Road crews who lay concrete kerbs lift stones of 55 to 160 kg by hand tongs or with a second machine. A paving contractor wants a vacuum kerb-laying manipulator for the forks of a loader or telehandler. It carries a pallet of kerbs along the trench, and one worker picks each stone, swings it out and sets it in its bed. It works outdoors in rain and concrete dust, on ground that slopes sideways. The carrier levels itself fore and aft.

Forty a year are wanted, at a middle price. The maker is a steel fabricator with no budget for casting patterns or moulds, and two fitters assemble each machine.

| Need | Target or limit |
|---|---|
| Stone | 1,000 mm long, flat top at least 120 mm wide |
| Payload and reach | 160 kg at 2,210 mm from the swing axis |
| Picking | every stone on a 1,000 × 1,000 mm pallet, lengthwise or crosswise |
| Pallet load | 1,500 kg |
| Bed | down to 500 mm below the forks, stone 200 mm high |
| Sideways slope | 10° |
| Side push at full reach | at most 60 N; the load stays where it is left |
| Grip | twice the stone's weight |
| Loss of drive | stone stays gripped and sinks at 0.8 m/s at most |
| Release | two deliberate actions |
| Mass without pallet | at most 600 kg |
| Parked | at most 2.9 m high, 1.8 m wide |
| Carrier's forks | up to 170 × 60 mm, 1,200 mm long, 680 mm between centres |
| Carrier's supply | oil 30 to 130 l/min at 180 bar, case drain, 12 V |

**Design reasoning**

**One vacuum for grip and lift**

The heaviest job is a 160 kg stone at 2,210 mm. I can hang a suction pad on a winch, or let a vacuum lift tube do both jobs. The winch needs a rope, a brake and a second control beside the pad's vacuum. The tube needs only the blower, so I take the tube.

Head, pad and the tube's lower lid weigh about 26 kg, so it lifts 186 × 9.81 = 1,825 N. A 200 mm bore would need 58 kPa, more than the 45 kPa of a two-stage side-channel blower. A 250 mm bore has 0.049 m² and needs 37 kPa.

The pad's foam seal encloses 970 × 90 mm, or 0.087 m². At 37 kPa it grips with 3.2 kN, just over twice the stone's 1.57 kN. Lighter stones have more in hand, because the dead weight keeps the vacuum up.

**An arm that folds**

A single 2.2 m arm can't reach in over the pallet. I use two links of 1,070 and 1,140 mm, swung by hand. The shoulder turns 105° each way and the elbow 153°.

The tube drawn up, with head and pad, takes 1,036 mm below the links. A lifted stone takes 250, and a pallet deck with two tiers takes 553. That makes 1,839 mm. I put the links 2,165 mm above the tines' underside, which leaves 326 mm to lift one stone over another. Three tiers of 82 kg kerbs, 1,476 kg in all, leave only 26.

The load's moment at the shoulder is 160 × 9.81 × 2.21 = 3.5 kN m. The arm, tube and head add about 1.6, so I design for 5.1 kN m. The shoulder bearings are 494 mm apart and take 10.3 kN each. The elbow's are only 210 mm apart and take 2.4 / 0.21 = 11.4 kN. I buy the same oval flanged unit for a 40 mm shaft for all four places. Its static rating is about 18 kN. Its bolts sit in clearance holes, so two 6 mm spring pins take the side load of each unit.

Of the two shafts, the elbow's is stressed more: 11.4 kN × 45 mm over 6,280 mm³ is 82 MPa. At the shoulder a 60.3 mm sleeve round the shaft carries the bending down to the lower bearing. The bare shaft sees 10.3 kN × 31 mm, or 51 MPa.

**Keeping the load where it is left**

On a 10° slope a freely swinging arm runs downhill with 5.1 × sin 10° = 0.9 kN m. A brake that holds this would need a 400 N push at full reach. So I level the mast sideways and let small friction brakes hold the remainder. At half a degree off level that is 44 N m at the shoulder.

Each brake squeezes the eye of one torque bar between two linings. The shoulder's spring gives about 2.1 kN, so the drag is 2 × 0.4 × 2,100 × 0.0375, about 63 N m. Bearings and seals bring the shoulder to about 65. A nut on top sets the brake.

The mast turns on a 50 mm pin that lies fore and aft. A 50/30 cylinder stands diagonally between crossbeam and mast. Its shortest lever, at one end of the tilt, is 488 mm. On the rod side at 180 bar it pulls 22.6 kN, which gives 11 kN m against about 5.9 needed with the mast leaning. Load-holding valves lock it. An inclinometer closes the loop.

With the arm straight ahead, the pivot carries about 5.5 kN m across two bronze bushes 92 mm apart. That is 60 kN on 40 × 50 mm, or 30 MPa, which suits a slow greased joint.

**Sitting on the forks**

Two hollow tines take the forks in pockets of 190 × 65 mm, and their roofs lie on the forks. The last stone, held out sideways over an empty pallet, lifts the far tine by 5.1 / 0.68 − 6.4 / 2 = 4.3 kN. On the vacuum unit's side its weight adds about 0.4. Two M16 screws from below clamp each fork. At 40 N m each gives about 12 kN. A pin behind the fork's heel stops the machine from sliding off.

The screw heads stand 42 mm below the tines on a 45 mm fork, so the machine has to be parked on timbers.

**Air, oil and wires**

The air bled in at the head carries concrete dust, so it passes a filter before the blower. A separate pipe down the mast would be one more thing to damage. The mast is a 120 × 10 square tube, and I make it the duct. Its welds must then be airtight, and its foot is a sump with a drain plug.

A 6 cm³ gear motor at 4,000 rpm takes 24 l/min before leakage, and the tilt takes 2.2. Together that is 26.2 of the carrier's 30. The motor gives 10.5 N m and the 4 kW blower asks 9.5. A flow divider sends the surplus back.

The suction hose hangs under the arm in two wire loops with slack for the elbow. The switch cable runs inside the links.

**The hands' end**

The twist grip turns a disc over three 16 mm ports and bleeds air into the tube. A torsion spring returns it to the setting where the stone hovers. That setting depends on weight, so the valve's cover turns in slots to adjust it. A sprung cup throttles the air as the load sinks.

A non-return valve at the hanger shuts when the blower stops, so the stone stays gripped and comes down only as fast as the grip admits air. The release trigger moves only while a sprung catch is pressed.

**Making forty a year**

Plates and brackets are laser-cut and folded; beams and links are sawn from hollow section and welded. Round pieces are turned. Castings come only inside bought units. Welding pulls holes out of line, so the pivot cheeks are bored as a pair afterwards, and one jig places the pin holes of both bearings at each joint. Shims take up the remaining length.

The fitters screw the pallet spacers to the tines, clamp the tines under the beam, pin on the mast and connect the cylinder. Then come inner link, outer link, brakes, vacuum unit, filter and valves, tube and head. The pad follows with four screws from below, and comes off the same way. The long hoses and the cables are run last.

**Check against the brief**

- Stone: met, if the pad is set down to within about 10 mm. It is as large as the smallest top, and only the 15 mm width of the foam allows for error.
- Payload and reach: met by calculation, with 45 kPa available against 37. A proof load must confirm it.
- Picking: met for stones up to 250 mm high, but crosswise stones cost a halt per pallet. The buyer must still say how high the 160 kg stone is. Fully folded, the hanger stays 520 mm from the shoulder. Lengthwise stones are reached at 525 mm. Crosswise stones on the pallet's rear half lie nearer than that and must be drawn forward first. A deeper fold would bring the handles closer to the mast's fittings. Nobody should drag 160 kg by hand, so two removable spacers of 440 mm, sawn from 40 × 3 square tube, are screwed behind the pallet stops. The beam stands 70 mm behind them, which leaves room to draw each screw, 65 mm long with head and washer, and lift it out. The carrier sets the half-emptied pallet down on timbers, so that the clamp screws stay off the ground. Each spacer is laid in front of its stop, where the end of its own M12 screw holds it, and the carrier takes the pallet up again against them. That puts the rearmost stone at 85 + 440 = 525 mm. The pallet then lies on 535 mm of tine. Its own middle is 35 mm inside the tips and the stones left on it are further in, so it doesn't tip by its own weight. Its hold on rough ground is still to be tested.
- Pallet load: met. The forks carry it, and only 155 mm of tine stands past them. About 270 of the 1,500 kg lie out there and bend each tine with 0.12 kN m, or 7 MPa in its side walls alone.
- Bed: met, about 580 mm below the thickest forks with 1,500 mm of stroke.
- Slope: met, ±10° with 6 mm of cylinder stroke left at the shorter end.
- Push: not shown for the worst case. It is 65 / 2.21 = 29 N when level and 49 N at half a degree off. Close in, with the arm folded, it rises to about 125 N. The load stays put only while the carrier, too, is level fore and aft to about half a degree. Both errors together pull with 63 N m against the brake's 65, and the push becomes 58 N. That is too close for an assumed friction, so the drag has to be measured and the levelling made finer if need be.
- Grip: not shown at 160 kg. With a sound seal there is almost no surplus, 3.2 kN against 3.14, and it hangs on the estimated 26 kg. To be weighed, and tested on rough stones; if it falls short, a narrower tube would raise the vacuum.
- Loss of drive: missed with the grip held down. With the grip let go, I estimate 0.35 to 0.7 m/s. Held down at its stop, it could let the stone pass 0.8. The sprung cup must throttle harder, to at most 0.8 × 0.049 = 0.039 m³/s including what leaks in at the pad, counted at the tube's pressure and with the blower off; where the blower draws most, that leaves only 0.1 m/s for lowering with it running. The cup must still pass the 0.7 × 0.049 = 0.034 m³/s that the blower draws there, so its ports and spring have to be worked out for every weight within that narrow margin, and then tested. The model that follows doesn't have this cup yet, and that holds up its release.
- Release: met, catch and trigger.
- Mass: met by estimate, about 498 kg against 600, to be weighed.
- Parked: met, 2,562 mm high over the clamp screws and about 1,590 mm wide with the pad turned fore and aft.
- Forks and supply: met, except that oil at 30 l/min isn't shown. With leakage the motor takes about 26 l/min and the tilt 2.2, so at 30 l/min only about 2 are left. The leakage has to be measured with hot oil.
- Rain and dust: not shown. The blower's air is filtered and the switch boxes are sealed, but the brake linings lie open and need a cover.
- Price: not costed.

One more fault stays open. With the valve set for heavy stones, the empty head creeps upward when let go, at an estimated 0.1 m/s. The hover screw in the pad's spindle must then be backed out, and a trial must show whether its range is enough.

design.py (build123d, millimetres) builds the pieces and their assembly, and ends with product, the parts list, where each made piece names the folder of its shop programs. Its other words: bodies: what moves as one, the first standing still; joins: how the copies of a body hold; joints: a tree, each at 0 in the pose drawn; stops: copies that meet at the end of a range; loops: pins that close a linkage; springs: their two ends; cables: drawn only; order: each copy with the way it comes from, and how far; show: about six seconds of the product at work; stands: false if it is held, hung or bolted down; mounted: what a wall, door or bench holds; along: threaded on before the wire is fixed; window: a spring in windows of both bodies; in_place: wound, tied or threaded where it sits; carries: the load of its use; yearly: how many are made in a year; spec: the ratings, loads, sizes and flows of such a product; drives: what moves each axis; tools: tool points with their payload. Part 1 of 6:

FILE: design.py
"""Fork-mounted vacuum kerb layer: 160 kg at 2,210 reach.

x runs rearward to the carrier, y across the machine, z up. The mast stands on the origin.
"""

import math
from functools import cache

from build123d import *


# ---------------------------------------------------------------- axes and pose
SLEEVE_Z = 42  # heights count from the sleeves' underside; the clamp screws stand out so far below it on a fork of 45, so the machine is parked on timbers
TILT_Z = SLEEVE_Z + 320  # mast pivot
TILT_RANGE = 10
SHOULDER_X = -160
LINK_Z = SLEEVE_Z + 2165  # middle of both links
INNER_L = 1070
OUTER_L = 1140
INNER_ANGLE = 228.5
OUTER_ANGLE = 105
SHOULDER_STOP, ELBOW_STOP = 105, 153  # to each side, where the buffers first touch
HANGER_SWING = 13
LIFT_STROKE = 1500  # the tube stretches to 2 m
GIMBAL_DROP = 725  # hanger pin to gimbal centre, tube drawn up
GIMBAL_SWING = 10
HEAD_ANGLE = 42
HEAD_LEAN = 3

# ---------------------------------------------------------------- tines and crossbeam
FORK_ROOM, SLEEVE_WALL, SLEEVE_R = (190, 65), 8, 10  # takes the carrier's forks
SLEEVE_W, SLEEVE_H = FORK_ROOM[0] + 2 * SLEEVE_WALL, FORK_ROOM[1] + 2 * SLEEVE_WALL
SLEEVE_Y, SLEEVE_TOP = 340, SLEEVE_Z + SLEEVE_H
SLEEVE_REAR, SLEEVE_L = 195, 1355
SLEEVE_NOSE = 70  # the sides run out under the tip
HEEL_T, HEEL_LAP, HEEL_PIN_X, HEEL_R = 10, 70, 80, 18
HEEL_H, HEEL_PIN_Z = 48, SLEEVE_Z + 50
FORK_PIN_D, FORK_PIN_L, FORK_PIN_END = 20, 260, 13  # behind the carrier's fork heel
CLIP_WIRE, CLIP_EYE, CLIP_HOLE = 4, 10, 4.2
PIN_HOLE = FORK_PIN_D + 1
PIN_PLAY = 2  # end play of a headed pin over welded lugs
DOWEL_D, DOWEL_HOLE = 6, 5.97  # reamed, a drive fit
FORK_PIN_PLAY, PIN_HANDLE_L = 1.5, 50  # play at each end, over the folded sleeve and its lugs
PIN_HANDLE_AT, CLIP_AT = FORK_PIN_PLAY + DOWEL_D / 2, SLEEVE_W + 2 * HEEL_T + FORK_PIN_PLAY + CLIP_WIRE / 2
PLATE_T = 15
SHANK_STOP, SHANK_EYE, SHANK_EYE_Z = (40, 140), 16, 80  # takes the push of the fork's shank; the eye is for lashing
PALLET_STOP = (160, 50)
PALLET_SPACER, SPACER_Z = (40, 3, 440), 28  # square tube; its screw's height above the tine keeps it clear of the stop's weld
TINE_SCREW_X, TINE_SCREW_Y, TINE_SCREW_L = 150, 30, 60  # two M16 screws from below press each fork against the sleeve's roof, which carries the load
TINE_PAD = (60, 190, 15)  # the screws' bar spans the floor from wall to wall
BOLT_X = 72  # bolts that pass on both sides of the beam
SADDLE_L, SADDLE_W, SADDLE_BOLT_Y = 190, 290, 122
BEAM, BEAM_WALL, BEAM_R, BEAM_L = 120, 10, 16, 1542
BEAM_Z = SLEEVE_TOP + PLATE_T
BEAM_TOP = BEAM_Z + BEAM
CAP, CAP_T, CAP_R = 114, 4, 13
DRAIN_D = 8
PIVOT_PLATE = (200, 250, 15)
PIVOT_TOP = BEAM_TOP + PIVOT_PLATE[2]
CHEEK_T, CHEEK_BASE, CHEEK_R, CHEEK_X = 15, 220, 55, 70.5
COUPLER_Y, COUPLER_X, COUPLER_Z, COUPLER_FACE = 552, 28, 50, 38
COUPLER_PLATE, COUPLER_PLATE_T, SOCKET_X, SOCKET_Z = (112, 130), 6, 26, 102
COUPLER_THREAD, SOCKET_THREAD = 30, 20
FEED_HOSE, DRAIN_HOSE = 27, 13  # 3/4 inch: 7.6 m/s at 130 l/min
FEED_END, DRAIN_END = (36, 22, 34, 34, 45), (24, 10, 20, 18, 30)  # hose ends: flats, tube, bend, ferrule and its length
END_NUT, END_NECK, END_GRIP, END_RISE, COUPLER_TAIL = 20, 7, 13, 40, 30

# ---------------------------------------------------------------- mast tilt
TILT_PIN_D, TILT_PIN_FRONT, TILT_PIN_REAR = 50, -88, 104
GREASE_DEPTH, GREASE_X = 85, 22
KEEPER, KEEPER_T, KEEPER_BITE = (90, 42), 8, 6
KEEPER_Y, KEEPER_Z = 30, -45
BOSS_L, BOSS_W, BOSS_H = 132, 130, 90
BUSH_D, BUSH_L, BUSH_FLANGE, BUSH_FLANGE_T = 56, 40, 68, 4
BUSH_TIGHT = 0.08
LUG_T, LUG_BASE, LUG_H, LUG_R, LUG_GAP = 12, 90, 50, 28, 32
RAM_FOOT_Y, RAM_HEAD_Z = 690, SLEEVE_Z + 1090
RAM_BORE, RAM_ROD, RAM_TUBE, RAM_STROKE, RAM_CLOSED = 50, 30, 60, 200, 905
RAM_PIN_D, RAM_EYE, RAM_EYE_W, RAM_NECK = 25, 50, 30, 34
RAM_SHIM = (25.1, 35, 1.5)  # exchanged at assembly to suit the welded lugs
RAM_PISTON, RAM_GLAND = 40, 75
RAM_VALVE_X, RAM_VALVE = 640, (80, 44, 40)  # under the barrel, its ports toward the mast
RAM_HOSE, RAM_STRAP_Z = 13, SLEEVE_Z + 950

# ---------------------------------------------------------------- mast; its hollow is the suction duct
MAST_Z = TILT_Z + BOSS_H / 2
BEARING_Z = 126  # bearing seats above and below the links' middle
MAST_TOP = LINK_Z + BEARING_Z
LOWER_SEAT_Z = SLEEVE_Z + 1755
BRACKET_T, BRACKET_R = 6, 8
CHANNEL_W, CHANNEL_FRONT, CHANNEL_REAR = 150, -305, 64
CHANNEL_H, CHANNEL_LOW, CHANNEL_EAR = 44, 30, 62
TONGUE_X, TONGUE_W = -435, 60  # a lock pin holds the inner link to it for transport
SHELF_FRONT, SHELF_EAR, SHELF_TIP, SHELF_DEEP = -255, -15, 32, 80
SPIGOT_D, SPIGOT_BORE, SPIGOT_L = 50, 42, 55  # for 50 mm suction hose
SPIGOT_GROOVES = (8, 18, 28)
DUCT_OUT_Z = SLEEVE_Z + 670  # on the front face; the mast below it is a sump
SUMP_PLUG, SUMP_Y, SUMP_Z = (12, 1.5, 12), 40, 22  # thread, pitch and length; it drains the sump through the boss
DUCT_D, DUCT_WALL, DUCT_R, DUCT_Y = 48.3, 2.6, 57, 25  # EN 10253 welding elbow
PLUG_Z = SLEEVE_Z + 2135
ELBOW_BUFFER = (30, 20, 8, 10)  # diameter, height, thread, stud
SHOULDER_BUFFER, BUFFER_R = (50, 40, 10, 18), 135  # meets the link's flank squarely; fully squeezed it leaves the riser hose free
BUFFER_ARM, BUFFER_ARM_END = (20, 60), 25
HOLDER, HOLDER_Z, HOLDER_PINS, HOLDER_OUT = (88, 54), SLEEVE_Z + 1560, 44, 32  # the lock pins hang here during work

# ---------------------------------------------------------------- bearing units UCFL208
UNIT_L, UNIT_W, UNIT_BOLTS, UNIT_HOLE = 175, 100, 144, 16
UNIT_FLANGE, UNIT_HUB, UNIT_MID = 15, 36, 21
UNIT_SEAT, UNIT_OUTER_W = 80, 21
UNIT_RING_D, UNIT_RING_L, UNIT_RING_Z = 51.8, 49.2, 2
UNIT_H = UNIT_RING_Z + UNIT_RING_L
GRUB_Z, GRUB_ANGLES = UNIT_H - 8, (120, 240)
UNIT_PIN_D, UNIT_PIN_L, UNIT_PINS = 6, 30, ((55, 17), (-55, -17))  # spring pins locate each unit and take its side load
SHAFT_D, ROOT_D, ROOT_WALL = 40, 60.3, 10  # the sleeve is EN 10220 tube, and leaves the shaft 0.3 of play
SHAFT_LEAD = (0.5, 4)  # ground taper that leads the shaft into sleeve and bearings
PLUG_WELD_D, PLUG_WELD_IN = 14, 30  # dressed flush
SHIM = (40.2, 50, 1)  # exchanged at assembly to take up what welding leaves
SHAFT_HOLE = 56

# ---------------------------------------------------------------- links
LINK, INNER_WALL = 120, 8
INNER_ROOT, INNER_NOSE = 6, 48
COLLAR_D, COLLAR_H = 58, BEARING_Z - UNIT_H - SHIM[2] - LINK / 2
GUSSET_T, GUSSET_L, GUSSET_H, GUSSET_TOE = 10, 455, 270, 12
HOOK_AT = (227, -118)  # hose hanger's hole in the gusset
ROOT_CAP_W = (CAP - ROOT_D) / 2
ROOT_PLATE_L, ROOT_PLATE_TIP, ROOT_PLATE_R, ROOT_PLATE_T = 110, 40, 44, 10
DATA_PLATE, DATA_PLATE_X, DATA_STUDS, DATA_STUD = (100, 60, 2), 237, (88, 48), (3, 8)
SHOULDER_LOCK_Y, ELBOW_LOCK = -120, (140, -35)  # both lock pins drop in from above, beside the torque bar
LOCK_LUG, LOCK_LUG_Z = (90, 24, 10), 35  # base, radius, thickness; two on the inner link's far flank
CABLE_HOLE, CABLE_Y, CABLE_Z, POST_HOLE = 16, 42, -30, 20
HOSE_LUG_X, OUTER_LUG_X = 745, 420
HOSE_LUG = (40, 14, 5)  # base, height of the hole, thickness
CLEVIS_T, CLEVIS_W, CLEVIS_NARROW = 15, 120, 100
CLEVIS_FRONT, CLEVIS_REAR = -92, 307
POST_X, POST_L, POST_WALL = 255, 80, 8  # square tube
OUTER_W, OUTER_WALL, OUTER_TIP = 60, 4, 160
OUTER_START = POST_X + POST_L / 2
OUTER_CABLE_X = 1040
ELBOW_BUFFER_X = 265
TIP_CAP = (76, 136, 10)
TIP_BOLTS = (30, 80)

# ---------------------------------------------------------------- joint brakes
DISC_D, LINING_T, BAR_T, BAR_W = 90, 4, 8, 40
LINING_BORE = 60
BASE_H = 20
BAR_EYE, BAR_R = DISC_D, 12
CRANK_H, CRANK_FROM, CRANK_TO = 55, 555, 600
ELBOW_BRAKE_Z = BEARING_Z + CLEVIS_T
SHOULDER_BRAKE_Z = ELBOW_BRAKE_Z + CRANK_H
BAR_Z = BASE_H + LINING_T  # heights in the stack, from the base's underside
PRESSURE_Z = BAR_Z + BAR_T + LINING_T
SEAT_Z = PRESSURE_Z + BAR_T
SEAT_D, SEAT_LOW, SEAT_HIGH = 76, 4, 20
RISER_D, RISER_WALL = 70, 3
RISER_H = SHOULDER_BRAKE_Z - BEARING_Z - BRACKET_T
STEM_D, STEM_FOOT, STEM_THREAD = 20, 16, 55
SPRING_D, SPRING_WIRE, SPRING_COILS, SPRING_FREES = 50, 9, 4.5, (82, 92)
SPRING_LS = (72, 82.5)  # as set: 65 and 62 N m, 1.5 and 3 times the drift of the full load at 0.5 degrees off level
SPRING_CAP_T, SPRING_PILOT, SPRING_PILOT_H = 4, 31, 5
STEM_OVER = 35  # the nut, and thread to slacken it by 11
ANCHOR_D, ANCHOR_R, ANCHOR_W, ANCHOR_OVER = 20, 100, 38, 6

# ---------------------------------------------------------------- guide handles
BOW_D, BOW_WALL, BOW_R = 25, 3, 55
BOW_TOP, BOW_SPLAY, BOW_LEG = 114, 7.5, 545  # half the straight top, degrees, straight leg
BOW_RAKE = 7  # the legs lean toward the operator: with the jib folded, the grips pass the mast's fittings by 100
BOW_GRIP_D, BOW_GRIP_L = 32, 125
HANDLE_PLATE = (60, 110, 8)
SWITCH_AT, SWITCH_PLATE, SWITCH_BOLTS = 350, (110, 70, 4), (10, 45)
SWITCH_BOX = (100, 95, 65)

# ---------------------------------------------------------------- hanger and lift tube; z from the hanger pin
HANGER_PIN_D = 20
STIRRUP_T, STIRRUP_R, STIRRUP_W, STIRRUP_GAP, STIRRUP_DROP = 6, 8, 50, 61, 74
CUP_D, CUP_BORE, CUP_END, CUP_ROOF = 70, 38, -150, 12
PORT_Z, PORT_SEAT, PORT_ANGLE = -114, 22, 220
CHECK_L = 38  # the non-return valve lies in the hose spigot
TOP_BEARING = (50, 80, 16)  # 6010-2RS
TOP_SEAL = (60, 80, 8)
TOP_BEARING_Z = -170
LID_HUB_D, LID_HUB_Z = 100, -157
TUBE_D, TUBE_OUT = 250, 264
LID_FLANGE_T, LID_SKIRT, LID_WALL = 6, 47, 7
LID_GROOVES = (10, 22, 34)
TUBE_TOP = -198
FORK_H = 49
TUBE_BOTTOM = -GIMBAL_DROP + FORK_H + LID_FLANGE_T
TUBE_L = TUBE_TOP - TUBE_BOTTOM
TUBE_RIBS, TUBE_CUFF, TUBE_SLACK_D = 24, 60, 244  # its ends are stretched over the lids
LID_FLOOR, BOTTOM_FLOOR = 12, 18
BLIND_TAP, BLIND_DRILL = 13, 15  # M6 holes that stop short of the vacuum
TOP_BAND, BOTTOM_BAND, BAND_ANGLE = 14, 55, 95
# two lanyards hang from the top lid; hooked to the bottom lid, they carry the head for transport and when the blower is off
LANYARD_ANGLES, LANYARD_R, LANYARD_D = (70, 250), 143, 6
LANYARD_EAR, EAR_HOLE, EAR_SCREW_RS = (30, 5), 16, (90, 112)  # width and thickness
SNAP_HOOK, SNAP_DROP = (100, 10, 50, 15), 110  # DIN 5299 C: length, wire, width, eye; during work the lanyard is hitched up

# ---------------------------------------------------------------- gimbal and control head; z from the gimbal centre
RING, RING_T, RING_HOLE = 80, 20, 56
GIMBAL_STOP, GIMBAL_STOP_IN = 26, 9  # dowels that meet the forks' flanks
FORK_T, FORK_GAP, FORK_L, FORK_HOLE, FORK_R, FORK_BEND = 5, 84, 87, 52, 15, 8
FORK_BOLTS = (36, 68)
PIVOT_D = 10
NIPPLE_D, NIPPLE_BORE, NIPPLE_L = 40, 36, 24
NECK_HOSE_D, NECK_CUFF_L = 48, 20
HEAD_D, HEAD_WALL, HEAD_FLANGE = 160, 3, 165
HEAD_CAP_T, HEAD_PILOT = 12, 6
GASKET_T, GASKET_GAP = 1.5, 1.2  # free, and squeezed by a fifth
SHELL_TOP = -FORK_H - HEAD_CAP_T - GASKET_GAP
SHELL_L, FLOOR_T = 116, 8
FLOOR_TOP = SHELL_TOP - SHELL_L
FLOOR_Z = FLOOR_TOP - FLOOR_T
TIE_BOLTS = (120, 56)
GAUGE_Z, GAUGE_ANGLE = -155, 90  # its socket opens into the valve chest, so it reads the pad's vacuum
SOCKET_D, SOCKET_L, SOCKET_R = 22, 18, 88
G18 = 9.73
# release valve
CHEST_D, CHEST_WALL, CHEST_H, CHEST_ROOF, CHEST_Y = 100, 3, 40, 4, 25
CHEST_TOP = FLOOR_TOP + CHEST_H + CHEST_ROOF
ROOF_PORT, ROOF_HUB, ROOF_BRIDGE = 44, 15, 4  # 1,220 mm2 between pad and tube
VENT_Y, VENT_D, VENT_STEM, VENT_LIFT, VENT_SQUEEZE = 50, 34, 8, 10, 0.3
VENT_PORT, VENT_PORT_R, VENT_PORTS = 7, 10, 6
VENT_THREAD, VENT_THREAD_L, VENT_WAIST = 6, 10, 9
VENT_WASHER_T, VENT_DISC_T, VENT_NECK, VENT_COLLAR, VENT_COLLAR_T = 2, 4, 7.4, 22, 3
VENT_SPRING, VENT_POCKET = (12.5, 1.2, 7, 40), 14  # outside, wire, coils, free length: 14 to 33 N
# the inner disc is sprung and yields at 7 kPa: the pad keeps its hold until the tube has bled down, so the head can't leap
SEAT_WASHER, INNER_DISC_T, INNER_HUB, RELIEF_LIFT = (36, 50, 4), 3, (24, 8), 4
RELIEF_SPRING, RELIEF_SPRING_L = (28, 1.6, 5, 34), 21
CARRIER_D, CARRIER_NOSE, CARRIER_FLANGE = 20, 3, (30, 4)
TRIGGER_Y, TRIGGER_T, TRIGGER_NOSE, TRIGGER_ARM, TRIGGER_L = 95, 8, 7, 36.5, 90
TRIGGER_SWING, TRIGGER_DROOP = 16.4, 15
TRIGGER_Z = FLOOR_Z - VENT_WASHER_T - VENT_DISC_T - VENT_NECK / 2
TRIGGER_POST, TRIGGER_POST_Y = (12, 45, 70), 108
TAB_W, TAB_Y = 50, 206
BOW_GUARD, BOW_GUARD_YS = (40, 4), (100, 196)  # closes round the trigger
# the trigger moves only while its catch is pressed
CATCH_R, CATCH_ANGLE, CATCH_LOBE = 28, -50, 16
CATCH_D, CATCH_HEAD, CATCH_PUSH = 8, 14, 11
BUTTON_D, BUTTON_L, BUTTON_POCKET = 20, 23, 12
CATCH_SPRING = (11, 0.9, 7, 30)  # outside, wire, coils, free length: 6 to 14 N
# twist grip and fixed grip
GRIP_Z, GRIP_D, GRIP_BORE = -150, 42, 25
GRIP_L, FIXED_GRIP_L = 125, 105
STUB_IN, STUB_L = 72, 115
VALVE_NECK, VALVE_NECK_BORE, VALVE_NECK_L = 45, 38, 63
VALVE_D, VALVE_BORE, VALVE_L, VALVE_BACK = 90, 64, 45, 8
PORT_PLATE_D, PORT_PLATE_T, PORT_SCREW_R, PORT_SCREW_ANGLES = 86, 10, 38, (90, 210, 330)
VALVE_FACE = STUB_IN + VALVE_NECK_L + VALVE_L + PORT_PLATE_T
STRAINER_D, STRAINER_H, STRAINER_SINK = 84.5, 20, 2  # inside; with the cover it keeps fingers and grit from the ports
COVER_T, COVER_SPACER, COVER_WASHER = 6, (4.3, 8), (4.3, 12, 1)
BLEED_D, BLEED_R, FULL_OPEN = 16, 21, 60  # the disc's angle at which the ports line up
# let go, the grip springs to HOVER, where the ports pass all that the blower draws and the load stands still. The cover carries the spring's anchor
# and both stops; turned in its slots, it sets HOVER to the stone: 46 degrees for 40 kg, 41 for 56, 36 for 82, 26 for 160
HOVER, HOVER_TRIM = 41, (24, 46)
TWIST_UP, TWIST_DOWN = 13, 22  # from there to the stops. The lift stop also limits the air that a leaking pad can pass: what rises is gripped twice over
TWIST_D, TWIST_T, TWIST_L, TWIST_FLOAT = 66, 6, 160, 0.3
PEG_R, PEG_L, STOP_PEG_ANGLE, SPRING_ANCHOR_R, COVER_PIN_L = 22.5, 18, 120, 30, 20
COIL_WIRE, COIL_R, COIL_TURNS, COIL_PITCH, COIL_REACH, COIL_Z = 2.2, 15, 4, 2.5, 34, 8  # its legs straddle peg and anchor
COIL_PRELOAD = 40  # degrees that it is wound up as fitted: 0.4 N m to leave the middle either way, 0.6 at the stop
# descent limiter: with the blower off and the grip held at its stop, a stone can still pass 0.8 m/s
LIMITER_D, LIMITER_WALL, LIMITER_FLANGE, LIMITER_GAP, LIMITER_STROKE = 37, 2, 44, 6, 18
LIMITER_PORT, LIMITER_PORTS, LIMITER_PORT_R, LIMITER_STEM = 8, 4, 12, (8, 50)
LIMITER_SPRING, LIMITER_GUIDE = (12.5, 1.2, 8, 41), 8.2
AXLE_D, AXLE_FOOT, AXLE_FOOT_L, AXLE_PLAIN = 16, 12, 19, 8
# pad swivel
PAD_BEARING = (35, 62, 20)  # 3007-2RS: its two rows take the tilt of a load gripped off centre
PAD_ROWS = (0.28, 0.72)
PAD_SEAL = (45, 62, 8)
PAD_BEARING_Z = -216
SPINDLE_BORE, PAD_PILOT, PAD_THROAT, PAD_BORE = 28, 36, 50, 25
HUB_D, HUB_TOP, HUB_BOTTOM, HUB_FLANGE, HUB_FLANGE_T, HUB_BOLT_R = 86, -203, -254, 135, 8, 55
HUB_PILOT, HUB_PILOT_H, HUB_BOLT_ANGLE, HUB_BOLT_ACCESS = 72, 5, 30, 16  # the pad is unscrewed from below
HUB_NECK, HUB_NECK_Z = 76, -215  # leaves the release valve its stroke
HOVER_SCREW, HOVER_SCREW_ANGLE, HOVER_SCREW_TIP = (10, 45), 225, 4  # reaches past the middle of the spindle's bore, and sets the empty head to hover
HOVER_SCREW_Z = (FLOOR_Z + HUB_TOP) / 2
INDEX_Z, INDEX_PIN, INDEX_HOLE, INDEX_BLOCK = -222, 6, 6.5, (25, 20, 48)
INDEX_R = HUB_D / 2 + 0.5 + INDEX_BLOCK[1]
# suction pad, for the top face of a 1,000 kerb to NF EN 1340
PAD_BOSS_T = 12
PAD_BOSS_Z = HUB_BOTTOM - GASKET_GAP - PAD_BOSS_T
PAD_BEAM_W, PAD_BEAM_H, PAD_BEAM_WALL, PAD_BEAM_L = 100, 25, 2.5, 950
PAD_L, PAD_W, PAD_T = 1000, 120, 4
PAD_Z = PAD_BOSS_Z - PAD_BEAM_H - PAD_T
PAD_HOLES = (-300, 0, 300)
FOAM_T, FOAM_W, FOAM_SQUEEZE = 20, 15, 5
GRIP_FACE_Z = PAD_Z - FOAM_T + FOAM_SQUEEZE

# ---------------------------------------------------------------- vacuum unit
FOOT_W, FOOT_BOLT_Y, FOOT_Y = 150, 56, -698
FOOT_NUT, MOUNT_NUT = (12, 19, 10), (8, 14, 6.5)  # weld nuts: thread, flats, height
STAND = (80, 30, 3, 120)  # box section and length
TRAY_Z, TRAY_T, TRAY_H = BEAM_TOP + PLATE_T + STAND[1], 4, 45
CASE_FRONT, CASE_REAR, CASE_BULGE = -115, 137, 178
CASE_NEAR, CASE_FAR, CASE_TOP, LID_SLOPE = -765, -155, SLEEVE_Z + 732, 4.5
BULGE_TOP, BULGE_LOW = SLEEVE_Z + 600, SLEEVE_Z + 515
PANEL_T, LID_T, LID_H = 2, 1.5, 36
CASE_Y = (CASE_NEAR + CASE_FAR) / 2
CASE_IN_L = CASE_FAR - CASE_NEAR - 4 * PANEL_T
TOP_SCREWS, TOP_SCREW_Z = (-275, 0, 275), -20
LOW_SCREW_Y, LOW_SCREW_Z = -80, TRAY_Z + 30
FRONT_SCREWS = (-250, 250)
BLOWER_X, BLOWER_Y, BLOWER_Z = 32, -715, SLEEVE_Z + 430
SLOTS, SLOT_Z, SLOT_R, SLOT_L, SLOT_W = 44, SLEEVE_Z + 452, 117, 34, 7
AIR_WINDOW = (-30, SLEEVE_Z + 365, 150)
OIL_WINDOW = (95, SLEEVE_Z + 480, 70)
HOOD_W, HOOD_X = 105, -3
HOOD = ((-230, 0), (-215, 72), (-135, 102), (75, 102))
HOOD_TAIL, HOOD_LIP = 160, 20
EXHAUST = (92, 260, -60)  # opening under the hood
# blower and motor; lengths run from the blower's front
BLOWER_D, BLOWER_RING, BLOWER_L, BLOWER_NECK = 270, 150, 210, 110
WHEEL_D, WHEEL_ZS, FAN_D, FAN_Z, FAN_W = 240, (45, 105), 220, -17, 18  # two stages, and a cooling fan behind the ring of slots
MUFFLER_D, MUFFLER_X, MUFFLER_Z, MUFFLER_END = 76, 65, -105, 210
OUTLET_Y, OUTLET_Z = 140, 112
G112 = 47.8
MOUNT_D, MOUNT_H = 30, 20
MOUNT_X, MOUNT_YS = 116, (-22, 160)
BLOWER_FOOT_T = 8
BLOWER_FOOT_Z = TRAY_Z + TRAY_T + MOUNT_H - BLOWER_Z
BELL_D, BELL_L, MOTOR_PILOT, MOTOR_BOLTS = 145, 92, 80, (72, 100)  # group 2 flange
MOTOR_FLANGE, MOTOR_BODY, MOTOR_L = (90, 120, 14), (84, 80), 100
DRIVE_SHAFT_D, DRIVE_SHAFT_L, KEY = 20, 37, (25, 6, 3.5)  # each hub is set flush with its shaft's end
COUPLING_D, COUPLING_HUB, COUPLING_JAW, COUPLING_GAP = 55, 30, 14, 18
TAIL_L, SILENCER_L = 60, 200

# ---------------------------------------------------------------- fittings on the mast
FILTER_X, FILTER_Y, FILTER_Z = 8, -157, SLEEVE_Z + 1675
FILTER_D, FILTER_H, FILTER_STUB, FILTER_PORT_Z = 140, 225, 45, -42
FILTER_LID_D, FILTER_LID_H = 165, 85
BAND_Z, BAND_W, BAND_BOLTS, BAND_FOOT = SLEEVE_Z + 1555, 22, 70, 6
HOSE_D, HOSE_CUFF_D, HOSE_RIB, CUFF_L = 58, 55, 12, 40
HOSE_CLIP_Z, HOSE_RING_R, STRAP_Z = SLEEVE_Z + 2080, HOSE_D / 2 + 4, SLEEVE_Z + 1010
CONTROL_Z, CONTROL_BOX, CONTROL_LID_T = SLEEVE_Z + 1850, (110, 180, 46), 8
CONTROL_BOLTS, CONTROL_LID_SCREWS = (60, 160), (96, 166)
GUARD_T, GUARD_W, GUARD_H, GUARD_L = 3, 128, 32, 215
BOARD, BOARD_HOLES, BOARD_R, BOARD_T, BOARD_Z = (90, 140), (78, 126), 3, 1.6, 10
GLANDS = (50, 90)
VALVE_BRACKET_T, VALVE_BRACKET_W, VALVE_BRACKET_H = 6, 88, 30
VALVE_BRACKET_Z, VALVE_BRACKET_L = SLEEVE_Z + 1465, 208
MANIFOLD_Z, MANIFOLD, MANIFOLD_BOLTS = SLEEVE_Z + 1612, (100, 116, 105), (30, 90)
DIVIDER, DIVIDER_Y, DIVIDER_OUT, KNOB_Y = (70, 96, 50), -14, 1, -28  # flanged to the valve block's underside, and clear of the bracket
DIVIDER_Z = MANIFOLD_Z - (MANIFOLD[1] + DIVIDER[1]) / 2
DIVIDER_BOLTS, DIVIDER_SINK, DIVIDER_THREAD = (36, 38), (11, 10), 17  # four M6 screws from below
FLANGE_PORT, FLANGE_PORTS, PORT_RING, RING_RECESS = 10, 24, (12, 2), 1.5  # regulated flow and return, each with an O-ring
FEED_PORT_VS = (-29, 19)  # 48 apart, for hose nuts of 36 across flats
REGULATOR_THREAD = (20, 1.5)
LEVEL_BOX, LEVEL_BOLTS = (70, 120, 22), (82, 0)
CASE_Z, DOCUMENT_CASE, DOCUMENT_Y = SLEEVE_Z + 1300, (76, 270, 86), -24
DOCUMENT_BOLTS = 296

# ---------------------------------------------------------------- the load
KERB = (1000, 120, 200)
WIDE_KERB = (1000, 150, 250)
PALLET_X, PALLET_L, PALLET_W, DECK_T = -685, 1000, 990, 22
WIDE_KERB_YS = (-400, -190, 290, 450)
TOP_KERB_XS = (-440, -288)

WELD_GAP = 0.2  # play of a piece that is welded into a hole
UP = (Align.CENTER, Align.CENTER, Align.MIN)
DOWN = (Align.CENTER, Align.CENTER, Align.MAX)
CLEAR = {3: 3.4, 4: 4.5, 5: 5.5, 6: 6.6, 8: 9, 10: 11, 12: 13.5, 14: 15, 16: 17.5, 20: 21}
PITCH = {3: 0.5, 4: 0.7, 5: 0.8, 6: 1, 8: 1.25, 10: 1.5, 12: 1.75, 14: 2, 16: 2, 20: 2.5}
HEXAGON = {6: (10, 4, 5.2), 8: (13, 5.3, 6.8), 10: (16, 6.4, 8.4), 12: (18, 7.5, 10.8), 14: (21, 8.8, 12.8), 16: (24, 10, 14.8), 20: (30, 12.5, 18)}  # flats, head, nut
SOCKET_HEAD = {3: (5.5, 2.5), 4: (7, 3), 5: (8.5, 4), 6: (10, 5), 8: (13, 6)}  # head, key
BONDED_SEAL = {5: (5.7, 10, 1), 6: (6.7, 11, 1), 8: (8.7, 14, 1)}
WASHER = {8: (8.4, 16, 1.6), 12: (13, 24, 2.5), 14: (15, 28, 2.5), 16: (17, 30, 3)}
# DIN 471 and 472 by seat: thickness, groove diameter, groove width, ring width, lug height, gap
CIRCLIP = {20: (1.2, 19, 1.3, 2.6, 4, 3.6), 25: (1.2, 23.9, 1.3, 3, 4.4, 4.2), 35: (1.5, 33, 1.6, 3.9, 5.6, 5), 42: (1.75, 44.5, 1.85, 4.1, 5.9, 6),
           50: (2, 47, 2.15, 5.1, 6.9, 6.3), 62: (2, 65, 2.15, 5.5, 7.3, 8.1), 80: (2.5, 83.5, 2.65, 7, 8.5, 10)}


# ================================================================ sketches and places
def facing(at, z, x=None):
    """A place whose z axis points the given way."""
    return Location(Plane(at, x_dir=x, z_dir=z))


def polar(r, degrees):
    return r * math.cos(math.radians(degrees)), r * math.sin(math.radians(degrees))


def corners(size):
    """The corners of a bolt pattern; two if one of its sides is 0."""
    return sorted({(i * size[0] / 2 + 0.0, j * size[1] / 2 + 0.0) for i in (-1, 1) for j in (-1, 1)})


def half_section(*points):
    """A profile of (radius, height) points, to be revolved about z."""
    with BuildSketch(Plane.XZ) as profile:
        with BuildLine():
            Polyline(*points, close=True)
        make_face()
    return profile.sketch


def box_section(width, height, wall, plane=Plane.XY, r=None):
    """Structural hollow section; its corners are of two walls' radius unless r is given."""
    r = r or 2 * wall
    with BuildSketch(plane) as tube:
        RectangleRounded(width, height, r)
        RectangleRounded(width - 2 * wall, height - 2 * wall, r - wall, mode=Mode.SUBTRACT)
    return tube.sketch


def folded_section(points, t, r, plane):
    """Sheet of thickness t to the left of a line of corners, with inside radius r."""
    line = [Vector(*p) for p in points]
    ways = [(b - a).normalized() for a, b in zip(line, line[1:])]
    lefts = [Vector(-w.Y, w.X) for w in ways]
    other = [p + (a + b) * (t / (1 + a.dot(b))) for p, a, b in zip(line, lefts[:1] + lefts, lefts + lefts[-1:])]
    with BuildSketch(plane) as sheet:
        with BuildLine():
            Polyline(*line, *other[::-1], close=True)
        make_face()
        for k in range(1, len(line) - 1):
            outer, inner = (line[k], other[k]) if ways[k - 1].cross(ways[k]).Z > 0 else (other[k], line[k])
            fillet(sheet.vertices().sort_by_distance(inner)[0], r)
            fillet(sheet.vertices().sort_by_distance(outer)[0], r + t)
    return sheet.sketch


def channel_section(width, height, t, r, plane):
    """A U that stands on its back and opens upward."""
    return folded_section([(-width / 2, height), (-width / 2, 0), (width / 2, 0), (width / 2, height)], t, r, plane)


def ear_outline(base, height, r, toe=0, plane=Plane.XY):
    """An ear of radius r about the origin; its flanks run to a base that lies height below."""
    foot = Vector(base / 2, toe - height)
    touch = polar(r, math.degrees(math.atan2(foot.Y, foot.X) + math.acos(r / foot.length)))
    side = [touch, (foot.X, foot.Y), *([(foot.X, -height)] if toe else [])]
    with BuildSketch(plane) as ear:
        with BuildLine():
            Polyline(*side, *[(-x, y) for x, y in side[::-1]])
            ThreePointArc((-touch[0], touch[1]), (0, r), touch)
        make_face()
    return ear.sketch


def bore(d, depth, *places):
    """Cuts holes into the piece under way, along -z of each place."""
    with Locations(*places):
        Cylinder(d / 2, depth, align=DOWN, mode=Mode.SUBTRACT)


def radial(r, degrees, z):
    """A place on a round wall, looking outward."""
    return facing((*polar(r, degrees), z), (*polar(1, degrees), 0), (0, 0, 1))


BASE = Pos(0, 0, SLEEVE_Z)
SHOULDER = Pos(SHOULDER_X, 0, LINK_Z)
INNER = SHOULDER * Rot(0, 0, INNER_ANGLE)
OUTER = INNER * Pos(INNER_L, 0, 0) * Rot(0, 0, OUTER_ANGLE - INNER_ANGLE)
HANGER = OUTER * Pos(OUTER_L, 0, 0)
TUBE = HANGER * Rot(0, 0, HEAD_ANGLE - OUTER_ANGLE)
GIMBAL = TUBE * Pos(0, 0, -GIMBAL_DROP)
HEAD = GIMBAL * Rot(0, -HEAD_LEAN, 0)
RAM_FOOT = Vector(0, RAM_FOOT_Y, BEAM_TOP + LUG_H)
RAM_HEAD = Vector(0, BEAM / 2 + LUG_H, RAM_HEAD_Z)
RAM_WAY = (RAM_HEAD - RAM_FOOT).normalized()
RAM = facing(RAM_FOOT, (0, RAM_WAY.Z, -RAM_WAY.Y), RAM_WAY)
RAM_OUT = (RAM_HEAD - RAM_FOOT).length - RAM_CLOSED
BLOWER = facing((BLOWER_X, BLOWER_Y, BLOWER_Z), (0, 1, 0), (-1, 0, 0))  # z along the shaft, y up
FLIP = Rot(180, 0, 0)
ROOF = Pos(0, 0, CASE_TOP) * Rot(LID_SLOPE, 0, 0)
SWITCH_TOP, SWITCH_ENTRY = [facing((x, -SWITCH_BOX[1] / 2, z), (0, -1, 0), (1, 0, 0)) for x, z in ((-20, 32), (22, 32))]


def on_mast_rear(z, y=0, out=0):
    """A place on the mast's rear face: z rearward, y up."""
    return facing((BEAM / 2 + out, y, z), (1, 0, 0), (0, 1, 0))


def on_mast_side(z, x=0, out=0):
    """A place on the mast's left face: z outward, y up."""
    return facing((x, -BEAM / 2 - out, z), (0, -1, 0), (1, 0, 0))


# tapped holes in the mast: thread and place; they open into the duct, so their screws go in with anaerobic sealant
MAST_THREADS = [
    *[(6, on_mast_side(BAND_Z + v, FILTER_X)) for _, v in corners((0, BAND_BOLTS))],
    (8, on_mast_side(HOSE_CLIP_Z, FILTER_X)),
    *[(5, on_mast_rear(CONTROL_Z + v, u)) for u, v in corners(CONTROL_BOLTS)],
    *[(6, on_mast_rear(CASE_Z + v, DOCUMENT_Y)) for _, v in corners((0, DOCUMENT_BOLTS))],
]
PLUG_THREAD = (24, 1.5)
DUCT_OUTLET = facing((-BEAM / 2, 0, DUCT_OUT_Z), (-1, 0, 0), (0, -1, 0))  # y up


# ================================================================ base
def make_crossbeam():
    with BuildPart() as beam:
        extrude(box_section(BEAM, BEAM, BEAM_WALL, Plane.XZ, BEAM_R), BEAM_L / 2, both=True)
        bore(DRAIN_D, BEAM_WALL, facing((0, 0, -BEAM / 2), (0, 0, -1)))  # vent and drain
    return beam.part


@cache
def make_tube_cap():
    with BuildPart() as cap:
        with BuildSketch():
            RectangleRounded(CAP, CAP, CAP_R)
        extrude(amount=CAP_T)
    return cap.part


def make_pivot_plate():
    with BuildPart() as plate:
        with BuildSketch():
            RectangleRounded(*PIVOT_PLATE[:2], 10)
        extrude(amount=PIVOT_PLATE[2])
    return plate.part


def make_pivot_cheek():
    with BuildPart() as cheek:
        extrude(ear_outline(CHEEK_BASE, TILT_Z - PIVOT_TOP, CHEEK_R, toe=15), CHEEK_T, dir=(0, 0, 1))
        bore(TILT_PIN_D, CHEEK_T, (0, 0, CHEEK_T))
        bore(10, CHEEK_T, *[(y, KEEPER_Z, CHEEK_T) for y in (-KEEPER_Y, KEEPER_Y)])  # M10
    return cheek.part


@cache
def make_cylinder_lug():
    with BuildPart() as lug:
        extrude(ear_outline(LUG_BASE, LUG_H, LUG_R, toe=10), LUG_T, dir=(0, 0, 1))
        bore(RAM_PIN_D, LUG_T, (0, 0, LUG_T))
    return lug.part


def make_coupler_plate():
    with BuildPart() as plate:
        with BuildSketch() as flat:
            Rectangle(*COUPLER_PLATE, align=(Align.CENTER, Align.MIN))
            fillet(flat.vertices().group_by(Axis.Y)[-1], 25)
            with Locations((-COUPLER_X, COUPLER_Z), (COUPLER_X, COUPLER_Z)):
                Circle(COUPLER_THREAD / 2 + 0.25, mode=Mode.SUBTRACT)
            with Locations((-SOCKET_X, SOCKET_Z), (SOCKET_X, SOCKET_Z)):
                Circle(SOCKET_THREAD / 2 + 0.25, mode=Mode.SUBTRACT)
        extrude(amount=COUPLER_PLATE_T)
    return plate.part


def make_tine_sleeve():
    """The carrier's fork goes into it, the pallet lies on it. The mouth is at x = 0."""
    side, bend = SLEEVE_W / 2, SLEEVE_H - SLEEVE_WALL - SLEEVE_R - 5
    with BuildPart() as sleeve:
        extrude(folded_section([(side, SLEEVE_WALL), (side, SLEEVE_H), (-side, SLEEVE_H), (-side, SLEEVE_WALL)], SLEEVE_WALL, SLEEVE_R, Plane.YZ), SLEEVE_L, dir=(-1, 0, 0))
        with BuildSketch(Plane.XZ):
            Polygon((-SLEEVE_L, SLEEVE_WALL), (SLEEVE_NOSE - SLEEVE_L, SLEEVE_WALL), (-SLEEVE_L, bend), align=None)
        extrude(amount=side, both=True, mode=Mode.SUBTRACT)
    return sleeve.part


def make_tine_floor():
    with BuildPart() as floor:
        Box(SLEEVE_L - SLEEVE_NOSE, SLEEVE_W - SLEEVE_WALL, SLEEVE_WALL, align=(Align.MAX, Align.CENTER, Align.MIN))
        bore(CLEAR[20], SLEEVE_WALL, *[(TINE_SCREW_X - SLEEVE_REAR, y, SLEEVE_WALL) for y in (-TINE_SCREW_Y, TINE_SCREW_Y)])
    return floor.part


@cache
def make_heel_lug():
    with BuildPart() as lug:
        with BuildSketch() as flat:
            Polygon((-HEEL_LAP, 0), (HEEL_PIN_X + HEEL_R, 0), (HEEL_PIN_X + HEEL_R, 2 * HEEL_R), (HEEL_LAP / 2, 2 * HEEL_R), (0, HEEL_H), (-HEEL_LAP, HEEL_H), align=None)
            fillet(flat.vertices().group_by(Axis.X)[-1], 8)
            with Locations((HEEL_PIN_X, HEEL_R)):
                Circle(PIN_HOLE / 2, mode=Mode.SUBTRACT)
        extrude(amount=HEEL_T)
    return lug.part


TINE_THREADS = [facing((0, y, 0), (0, 0, -1)) for y in (-TINE_SCREW_Y, TINE_SCREW_Y)]


def make_tine_pad():
    """Welded under the floor; the clamp screws enter it from below, at z = 0."""
    with BuildPart() as pad:
        Box(*TINE_PAD, align=UP)
        bore(16, TINE_PAD[2], *TINE_THREADS)  # M16
    return pad.part


def make_shank_stop():
    """Stands on the sleeve; its rear edge, at x = 0, is flush with the mouth."""
    with BuildPart() as stop:
        with BuildSketch() as flat:
            Rectangle(*SHANK_STOP, align=(Align.MAX, Align.MIN))
            fillet(flat.vertices().group_by(Axis.Y)[-1].sort_by(Axis.X)[0], 30)
            with Locations((-SHANK_STOP[0] / 2, SHANK_EYE_Z)):
                Circle(SHANK_EYE / 2, mode=Mode.SUBTRACT)
        extrude(amount=PLATE_T)
    return stop.part


def make_pallet_stop():
    """Keeps the load off the enclosure and the hoses."""
    with BuildPart() as stop:
        with BuildSketch() as flat:
            Rectangle(*PALLET_STOP, align=(Align.CENTER, Align.MIN))
            fillet(flat.vertices().group_by(Axis.Y)[-1], 15)
        extrude(amount=PLATE_T)
        bore(12, PLATE_T, (0, SPACER_Z, PLATE_T))  # M12
    return stop.part


def make_pallet_spacer():
    """Kept behind its stop. Laid in front of it, with the screw's end in its hollow, it holds a half-emptied pallet further out."""
    width, wall, length = PALLET_SPACER
    with BuildPart() as spacer:
        extrude(box_section(width, width, wall, Plane.YZ), length / 2, both=True)
        bore(CLEAR[12], width, (0, 0, width / 2))
    return spacer.part


def clamp_plate(width, bolt_y, thread):
    with BuildPart() as plate:
        with BuildSketch():
            RectangleRounded(SADDLE_L, width, 12)
            with GridLocations(2 * BOLT_X, 2 * bolt_y, 2, 2):
                Circle(CLEAR[thread] / 2, mode=Mode.SUBTRACT)
        extrude(amount=PLATE_T)
    return plate.part


@cache
def make_saddle_plate():
    return clamp_plate(SADDLE_W, SADDLE_BOLT_Y, 16)


def make_foot_plate():
    return clamp_plate(FOOT_W, FOOT_BOLT_Y, 12)


def headed_pin(d, length, head, head_h, groove_at):
    """The head's underside is at z = 0; the shank points down, has 0.1 of play and takes a circlip."""
    r = d / 2 - 0.05
    _, floor, width, *_ = CIRCLIP[d]
    with BuildPart() as pin:
        revolve(half_section((0, head_h), (head / 2 - 1, head_h), (head / 2, head_h - 1), (head / 2, 0), (r, 0), (r, 1 - length), (r - 1, -length), (0, -length)), Axis.Z)
        revolve(half_section((floor / 2, -groove_at), (d, -groove_at), (d, -groove_at - width), (floor / 2, -groove_at - width)), Axis.Z, mode=Mode.SUBTRACT)
    return pin.part


@cache
def make_fork_pin():
    """Two lie behind the carrier's forks; two more lock the jib for transport."""
    with BuildPart() as pin:
        with Locations((0, 0, FORK_PIN_END)):
            Cylinder(FORK_PIN_D / 2, FORK_PIN_L, align=DOWN)
        chamfer(pin.edges().filter_by(GeomType.CIRCLE), 1.5)
        bore(CLIP_HOLE, FORK_PIN_D, radial(FORK_PIN_D / 2, 0, -CLIP_AT))
        bore(DOWEL_HOLE, FORK_PIN_D, radial(FORK_PIN_D / 2, 0, PIN_HANDLE_AT))
    return pin.part


RAM_PIN_GRIP = LUG_GAP + 2 * LUG_T + PIN_PLAY
HANGER_PIN_GRIP = STIRRUP_GAP + 2 * STIRRUP_T + PIN_PLAY


def make_cylinder_pin():
    return headed_pin(RAM_PIN_D, RAM_PIN_GRIP + 6, 34, 5, RAM_PIN_GRIP)


def make_hanger_pin():
    return headed_pin(HANGER_PIN_D, HANGER_PIN_GRIP + 6, 28, 5, HANGER_PIN_GRIP)


# ================================================================ mast
KEEPER_X = CHEEK_X + CHEEK_T


def make_tilt_pin():
    r = TILT_PIN_D / 2 - 0.025
    with BuildPart() as pin:
        revolve(half_section((0, TILT_PIN_FRONT), (r - 1, TILT_PIN_FRONT), (r, TILT_PIN_FRONT + 2), (r, TILT_PIN_REAR - 1), (r - 1, TILT_PIN_REAR), (0, TILT_PIN_REAR)), Axis.Z)
        bore(9, GREASE_DEPTH, (0, 0, TILT_PIN_REAR))
        bore(10, 8, (0, 0, TILT_PIN_REAR))  # M10 x 1 for the grease nipple
        bore(4, r, radial(r, 0, GREASE_X))
        with Locations((TILT_PIN_D / 2 - KEEPER_BITE, 0, KEEPER_X - 0.2)):
            Box(TILT_PIN_D, TILT_PIN_D, KEEPER_T + 0.4, align=(Align.MIN, Align.CENTER, Align.MIN), mode=Mode.SUBTRACT)
    return pin.part


def make_keeper_plate():
    with BuildPart() as plate:
        with BuildSketch():
            with Locations((0, KEEPER_BITE - TILT_PIN_D / 2 - 0.2)):
                RectangleRounded(*KEEPER, 6, align=(Align.CENTER, Align.MAX))
            with Locations((-KEEPER_Y, KEEPER_Z), (KEEPER_Y, KEEPER_Z)):
                Circle(CLEAR[10] / 2, mode=Mode.SUBTRACT)
        extrude(amount=KEEPER_T)
    return plate.part


def make_mast_tube():
    """Drawn at its height on the machine."""
    with BuildPart() as mast:
        extrude(box_section(BEAM, BEAM, BEAM_WALL, Plane.XY.offset(MAST_Z), BEAM_R), MAST_TOP - MAST_Z)
        bore(SPIGOT_BORE, BEAM_WALL, DUCT_OUTLET)
        bore(PLUG_THREAD[0], BEAM_WALL, on_mast_rear(PLUG_Z))
        for thread, place in MAST_THREADS:
            bore(thread, BEAM_WALL, place)
    return mast.part


SUMP_INLET, SUMP_PORT = facing((SUMP_Y, BOSS_H / 2, 0), (0, 1, 0)), facing((BOSS_W / 2, SUMP_Z, 0), (1, 0, 0))
SUMP_THREAD_L, SUMP_PORT_L = SUMP_PLUG[2] + 4, BOSS_W / 2 - SUMP_Y + DRAIN_D / 2 + 1


def make_mast_boss():
    """The mast stands on it and is closed by it. Its bore lies on z."""
    d, pitch, _ = SUMP_PLUG
    with BuildPart() as boss:
        Box(BOSS_W, BOSS_H, BOSS_L)
        Hole(BUSH_D / 2)
        bore(DRAIN_D, BOSS_H / 2 - SUMP_Z, SUMP_INLET)
        bore(d - pitch, SUMP_PORT_L, SUMP_PORT)
        bore(d, SUMP_THREAD_L, SUMP_PORT)
    return boss.part


def make_tilt_bush():
    r, inside = (BUSH_D + BUSH_TIGHT) / 2, (TILT_PIN_D + BUSH_TIGHT + 0.04) / 2  # the bore closes by the interference
    with BuildPart() as bush:
        revolve(half_section((inside + 0.8, BUSH_FLANGE_T), (BUSH_FLANGE / 2, BUSH_FLANGE_T), (BUSH_FLANGE / 2, 0), (r, 0), (r, 1.5 - BUSH_L), (r - 0.6, -BUSH_L),
                             (inside + 0.8, -BUSH_L), (inside, 0.8 - BUSH_L), (inside, BUSH_FLANGE_T - 0.8)), Axis.Z)
    return bush.part


MAST_UNIT_PINS = [(SHOULDER_X + u, -v) for u, v in UNIT_PINS]


def unit_holes(x, pins):
    """Bolt holes, pin holes and shaft clearance for one bearing unit."""
    with BuildSketch() as holes:
        with Locations((x, 0)):
            Circle(SHAFT_HOLE / 2)
            with GridLocations(UNIT_BOLTS, 0, 2, 1):
                Circle(CLEAR[14] / 2)
        with Locations(*pins):
            Circle(UNIT_PIN_D / 2)
    return holes.sketch


def make_head_channel():
    """Caps the mast and carries the upper shoulder bearing."""
    with BuildPart() as channel:
        extrude(channel_section(CHANNEL_W, CHANNEL_EAR, BRACKET_T, BRACKET_R, Plane.YZ.offset(CHANNEL_FRONT)), CHANNEL_REAR - CHANNEL_FRONT, dir=(1, 0, 0))
        with BuildSketch(Plane.XZ):
            Polygon((CHANNEL_FRONT, -1), (CHANNEL_REAR, -1), (CHANNEL_REAR, CHANNEL_LOW / 2), (BEAM / 4, CHANNEL_LOW), (-BEAM / 2, CHANNEL_LOW), (-BEAM, CHANNEL_H), (CHANNEL_FRONT + 26, CHANNEL_H),
                    (CHANNEL_FRONT + 20, CHANNEL_EAR), (CHANNEL_FRONT + 10, CHANNEL_EAR), (CHANNEL_FRONT, CHANNEL_LOW / 2), align=None)
        extrude(amount=CHANNEL_W, both=True, mode=Mode.INTERSECT)
        with BuildSketch():
            SlotCenterPoint((CHANNEL_FRONT, 0), (TONGUE_X, 0), TONGUE_W)
            split(bisect_by=Plane.YZ.offset(CHANNEL_FRONT), keep=Keep.BOTTOM)
        extrude(amount=BRACKET_T)
        extrude(unit_holes(SHOULDER_X, MAST_UNIT_PINS), BRACKET_T, mode=Mode.SUBTRACT)
        bore(PIN_HOLE, BRACKET_T, (TONGUE_X, 0, BRACKET_T))
        bore(SPIGOT_BORE, BRACKET_T, (FILTER_X, DUCT_Y, BRACKET_T))
    return channel.part

def make_bearing_shelf():
    """Carries the lower shoulder bearing on its back, at z = 0; the ears lap the mast."""
    bend = BRACKET_T + BRACKET_R + 3
    with BuildPart() as shelf:
        extrude(channel_section(BEAM + 2 * BRACKET_T + 0.2, SHELF_DEEP, BRACKET_T, BRACKET_R, Plane.YZ.offset(SHELF_FRONT)), SHELF_EAR - SHELF_FRONT, dir=(1, 0, 0))
        with BuildSketch(Plane.XZ):
            Polygon((SHELF_FRONT, -1), (-BEAM / 2, -1), (-BEAM / 2, bend), (SHELF_EAR, bend), (SHELF_EAR, SHELF_DEEP), (-BEAM / 2, SHELF_DEEP), (SHELF_FRONT, SHELF_TIP), align=None)
        extrude(amount=BEAM, both=True, mode=Mode.INTERSECT)
        extrude(unit_holes(SHOULDER_X, MAST_UNIT_PINS), BRACKET_T, mode=Mode.SUBTRACT)
    return shelf.part


BUFFER_ARM_Y = LINK / 2 + SHOULDER_BUFFER[1] + BUFFER_ARM[0] / 2
BUFFER_MITRE = SHOULDER_STOP - 90
BUFFER_ARM_ROOT = BEAM / 2 / math.cos(math.radians(BUFFER_MITRE)) + BUFFER_ARM_Y * math.tan(math.radians(BUFFER_MITRE)) - BUFFER_R


def make_buffer_arm():
    """Welded to the mast's side, it lies along the link at the end of its swing. The buffer's stud is the origin."""
    t, height = BUFFER_ARM
    mitre = t / 2 * math.tan(math.radians(BUFFER_MITRE))
    with BuildPart() as arm:
        with BuildSketch():
            Polygon((BUFFER_ARM_ROOT - mitre, -t / 2), (BUFFER_ARM_END, -t / 2), (BUFFER_ARM_END, t / 2), (BUFFER_ARM_ROOT + mitre, t / 2), align=None)
        extrude(amount=height / 2, both=True)
        bore(SHOULDER_BUFFER[2], t, facing((0, t / 2, 0), (0, 1, 0)))  # M10
    return arm.part


def make_pin_holder():
    with BuildPart() as holder:
        with BuildSketch() as flat:
            Rectangle(*HOLDER, align=(Align.CENTER, Align.MIN))
            fillet(flat.vertices().group_by(Axis.Y)[-1], 20)
            with Locations(*[(x, HOLDER_OUT) for x, _ in corners((HOLDER_PINS, 0))]):
                Circle(PIN_HOLE / 2, mode=Mode.SUBTRACT)
        extrude(amount=BRACKET_T)
    return holder.part


def spigot():
    r, inside = SPIGOT_D / 2, SPIGOT_BORE / 2
    with BuildPart() as tail:
        revolve(half_section((inside, 0), (r, 0), (r, SPIGOT_L - 3), (r - 1.5, SPIGOT_L), (inside, SPIGOT_L)), Axis.Z)
        for z in SPIGOT_GROOVES:
            revolve(half_section((r - 1, SPIGOT_L - z), (r, SPIGOT_L - z), (r, SPIGOT_L - z - 4), (r - 1, SPIGOT_L - z - 4)), Axis.Z, mode=Mode.SUBTRACT)
    return tail.part


@cache
def make_mast_spigot():
    return spigot()


def make_hose_spigot():
    """A circlip in its bore keeps the non-return valve in."""
    _, floor, width, *_ = CIRCLIP[SPIGOT_BORE]
    with BuildPart() as tail:
        add(spigot())
        with Locations((0, 0, CHECK_L)):
            Cylinder(floor / 2, width, align=UP, mode=Mode.SUBTRACT)
    return tail.part


def make_box_guard():
    with BuildPart() as guard:
        extrude(channel_section(GUARD_W, GUARD_H, GUARD_T, GUARD_T, Plane.XZ), GUARD_L / 2, both=True)
        bore(CLEAR[5], GUARD_T, *[(u, v, GUARD_T) for u, v in corners(CONTROL_BOLTS)])
    return guard.part


VALVE_BRACKET_HOLES = [(u, MANIFOLD_Z - VALVE_BRACKET_Z + v) for u, v in corners(MANIFOLD_BOLTS)]


def make_valve_bracket():
    with BuildPart() as bracket:
        extrude(channel_section(VALVE_BRACKET_W, VALVE_BRACKET_H, VALVE_BRACKET_T, VALVE_BRACKET_T, Plane.XZ), VALVE_BRACKET_L, dir=(0, 1, 0))
        bore(6, VALVE_BRACKET_T, *[(u, v, VALVE_BRACKET_T) for u, v in VALVE_BRACKET_HOLES])  # M6
    return bracket.part


def make_control_board():
    with BuildPart() as board:
        with BuildSketch():
            RectangleRounded(*BOARD, BOARD_R)
            with GridLocations(*BOARD_HOLES, 2, 2):
                Circle(1.6, mode=Mode.SUBTRACT)
        extrude(amount=BOARD_T)
    return board.part


# ================================================================ jib
SHAFT_END = BEARING_Z - UNIT_RING_Z
SHOULDER_SHAFT_FOOT = LOWER_SEAT_Z + UNIT_RING_Z - LINK_Z
JOURNAL_L = UNIT_RING_L + SHIM[2]
ROOT_ENDS = (SHOULDER_SHAFT_FOOT + JOURNAL_L, SHAFT_END - JOURNAL_L)
PLUG_WELDS = [radial(ROOT_D / 2, a, z) for a in (90, 270) for z in (ROOT_ENDS[0] + PLUG_WELD_IN, ROOT_ENDS[1] - PLUG_WELD_IN)]
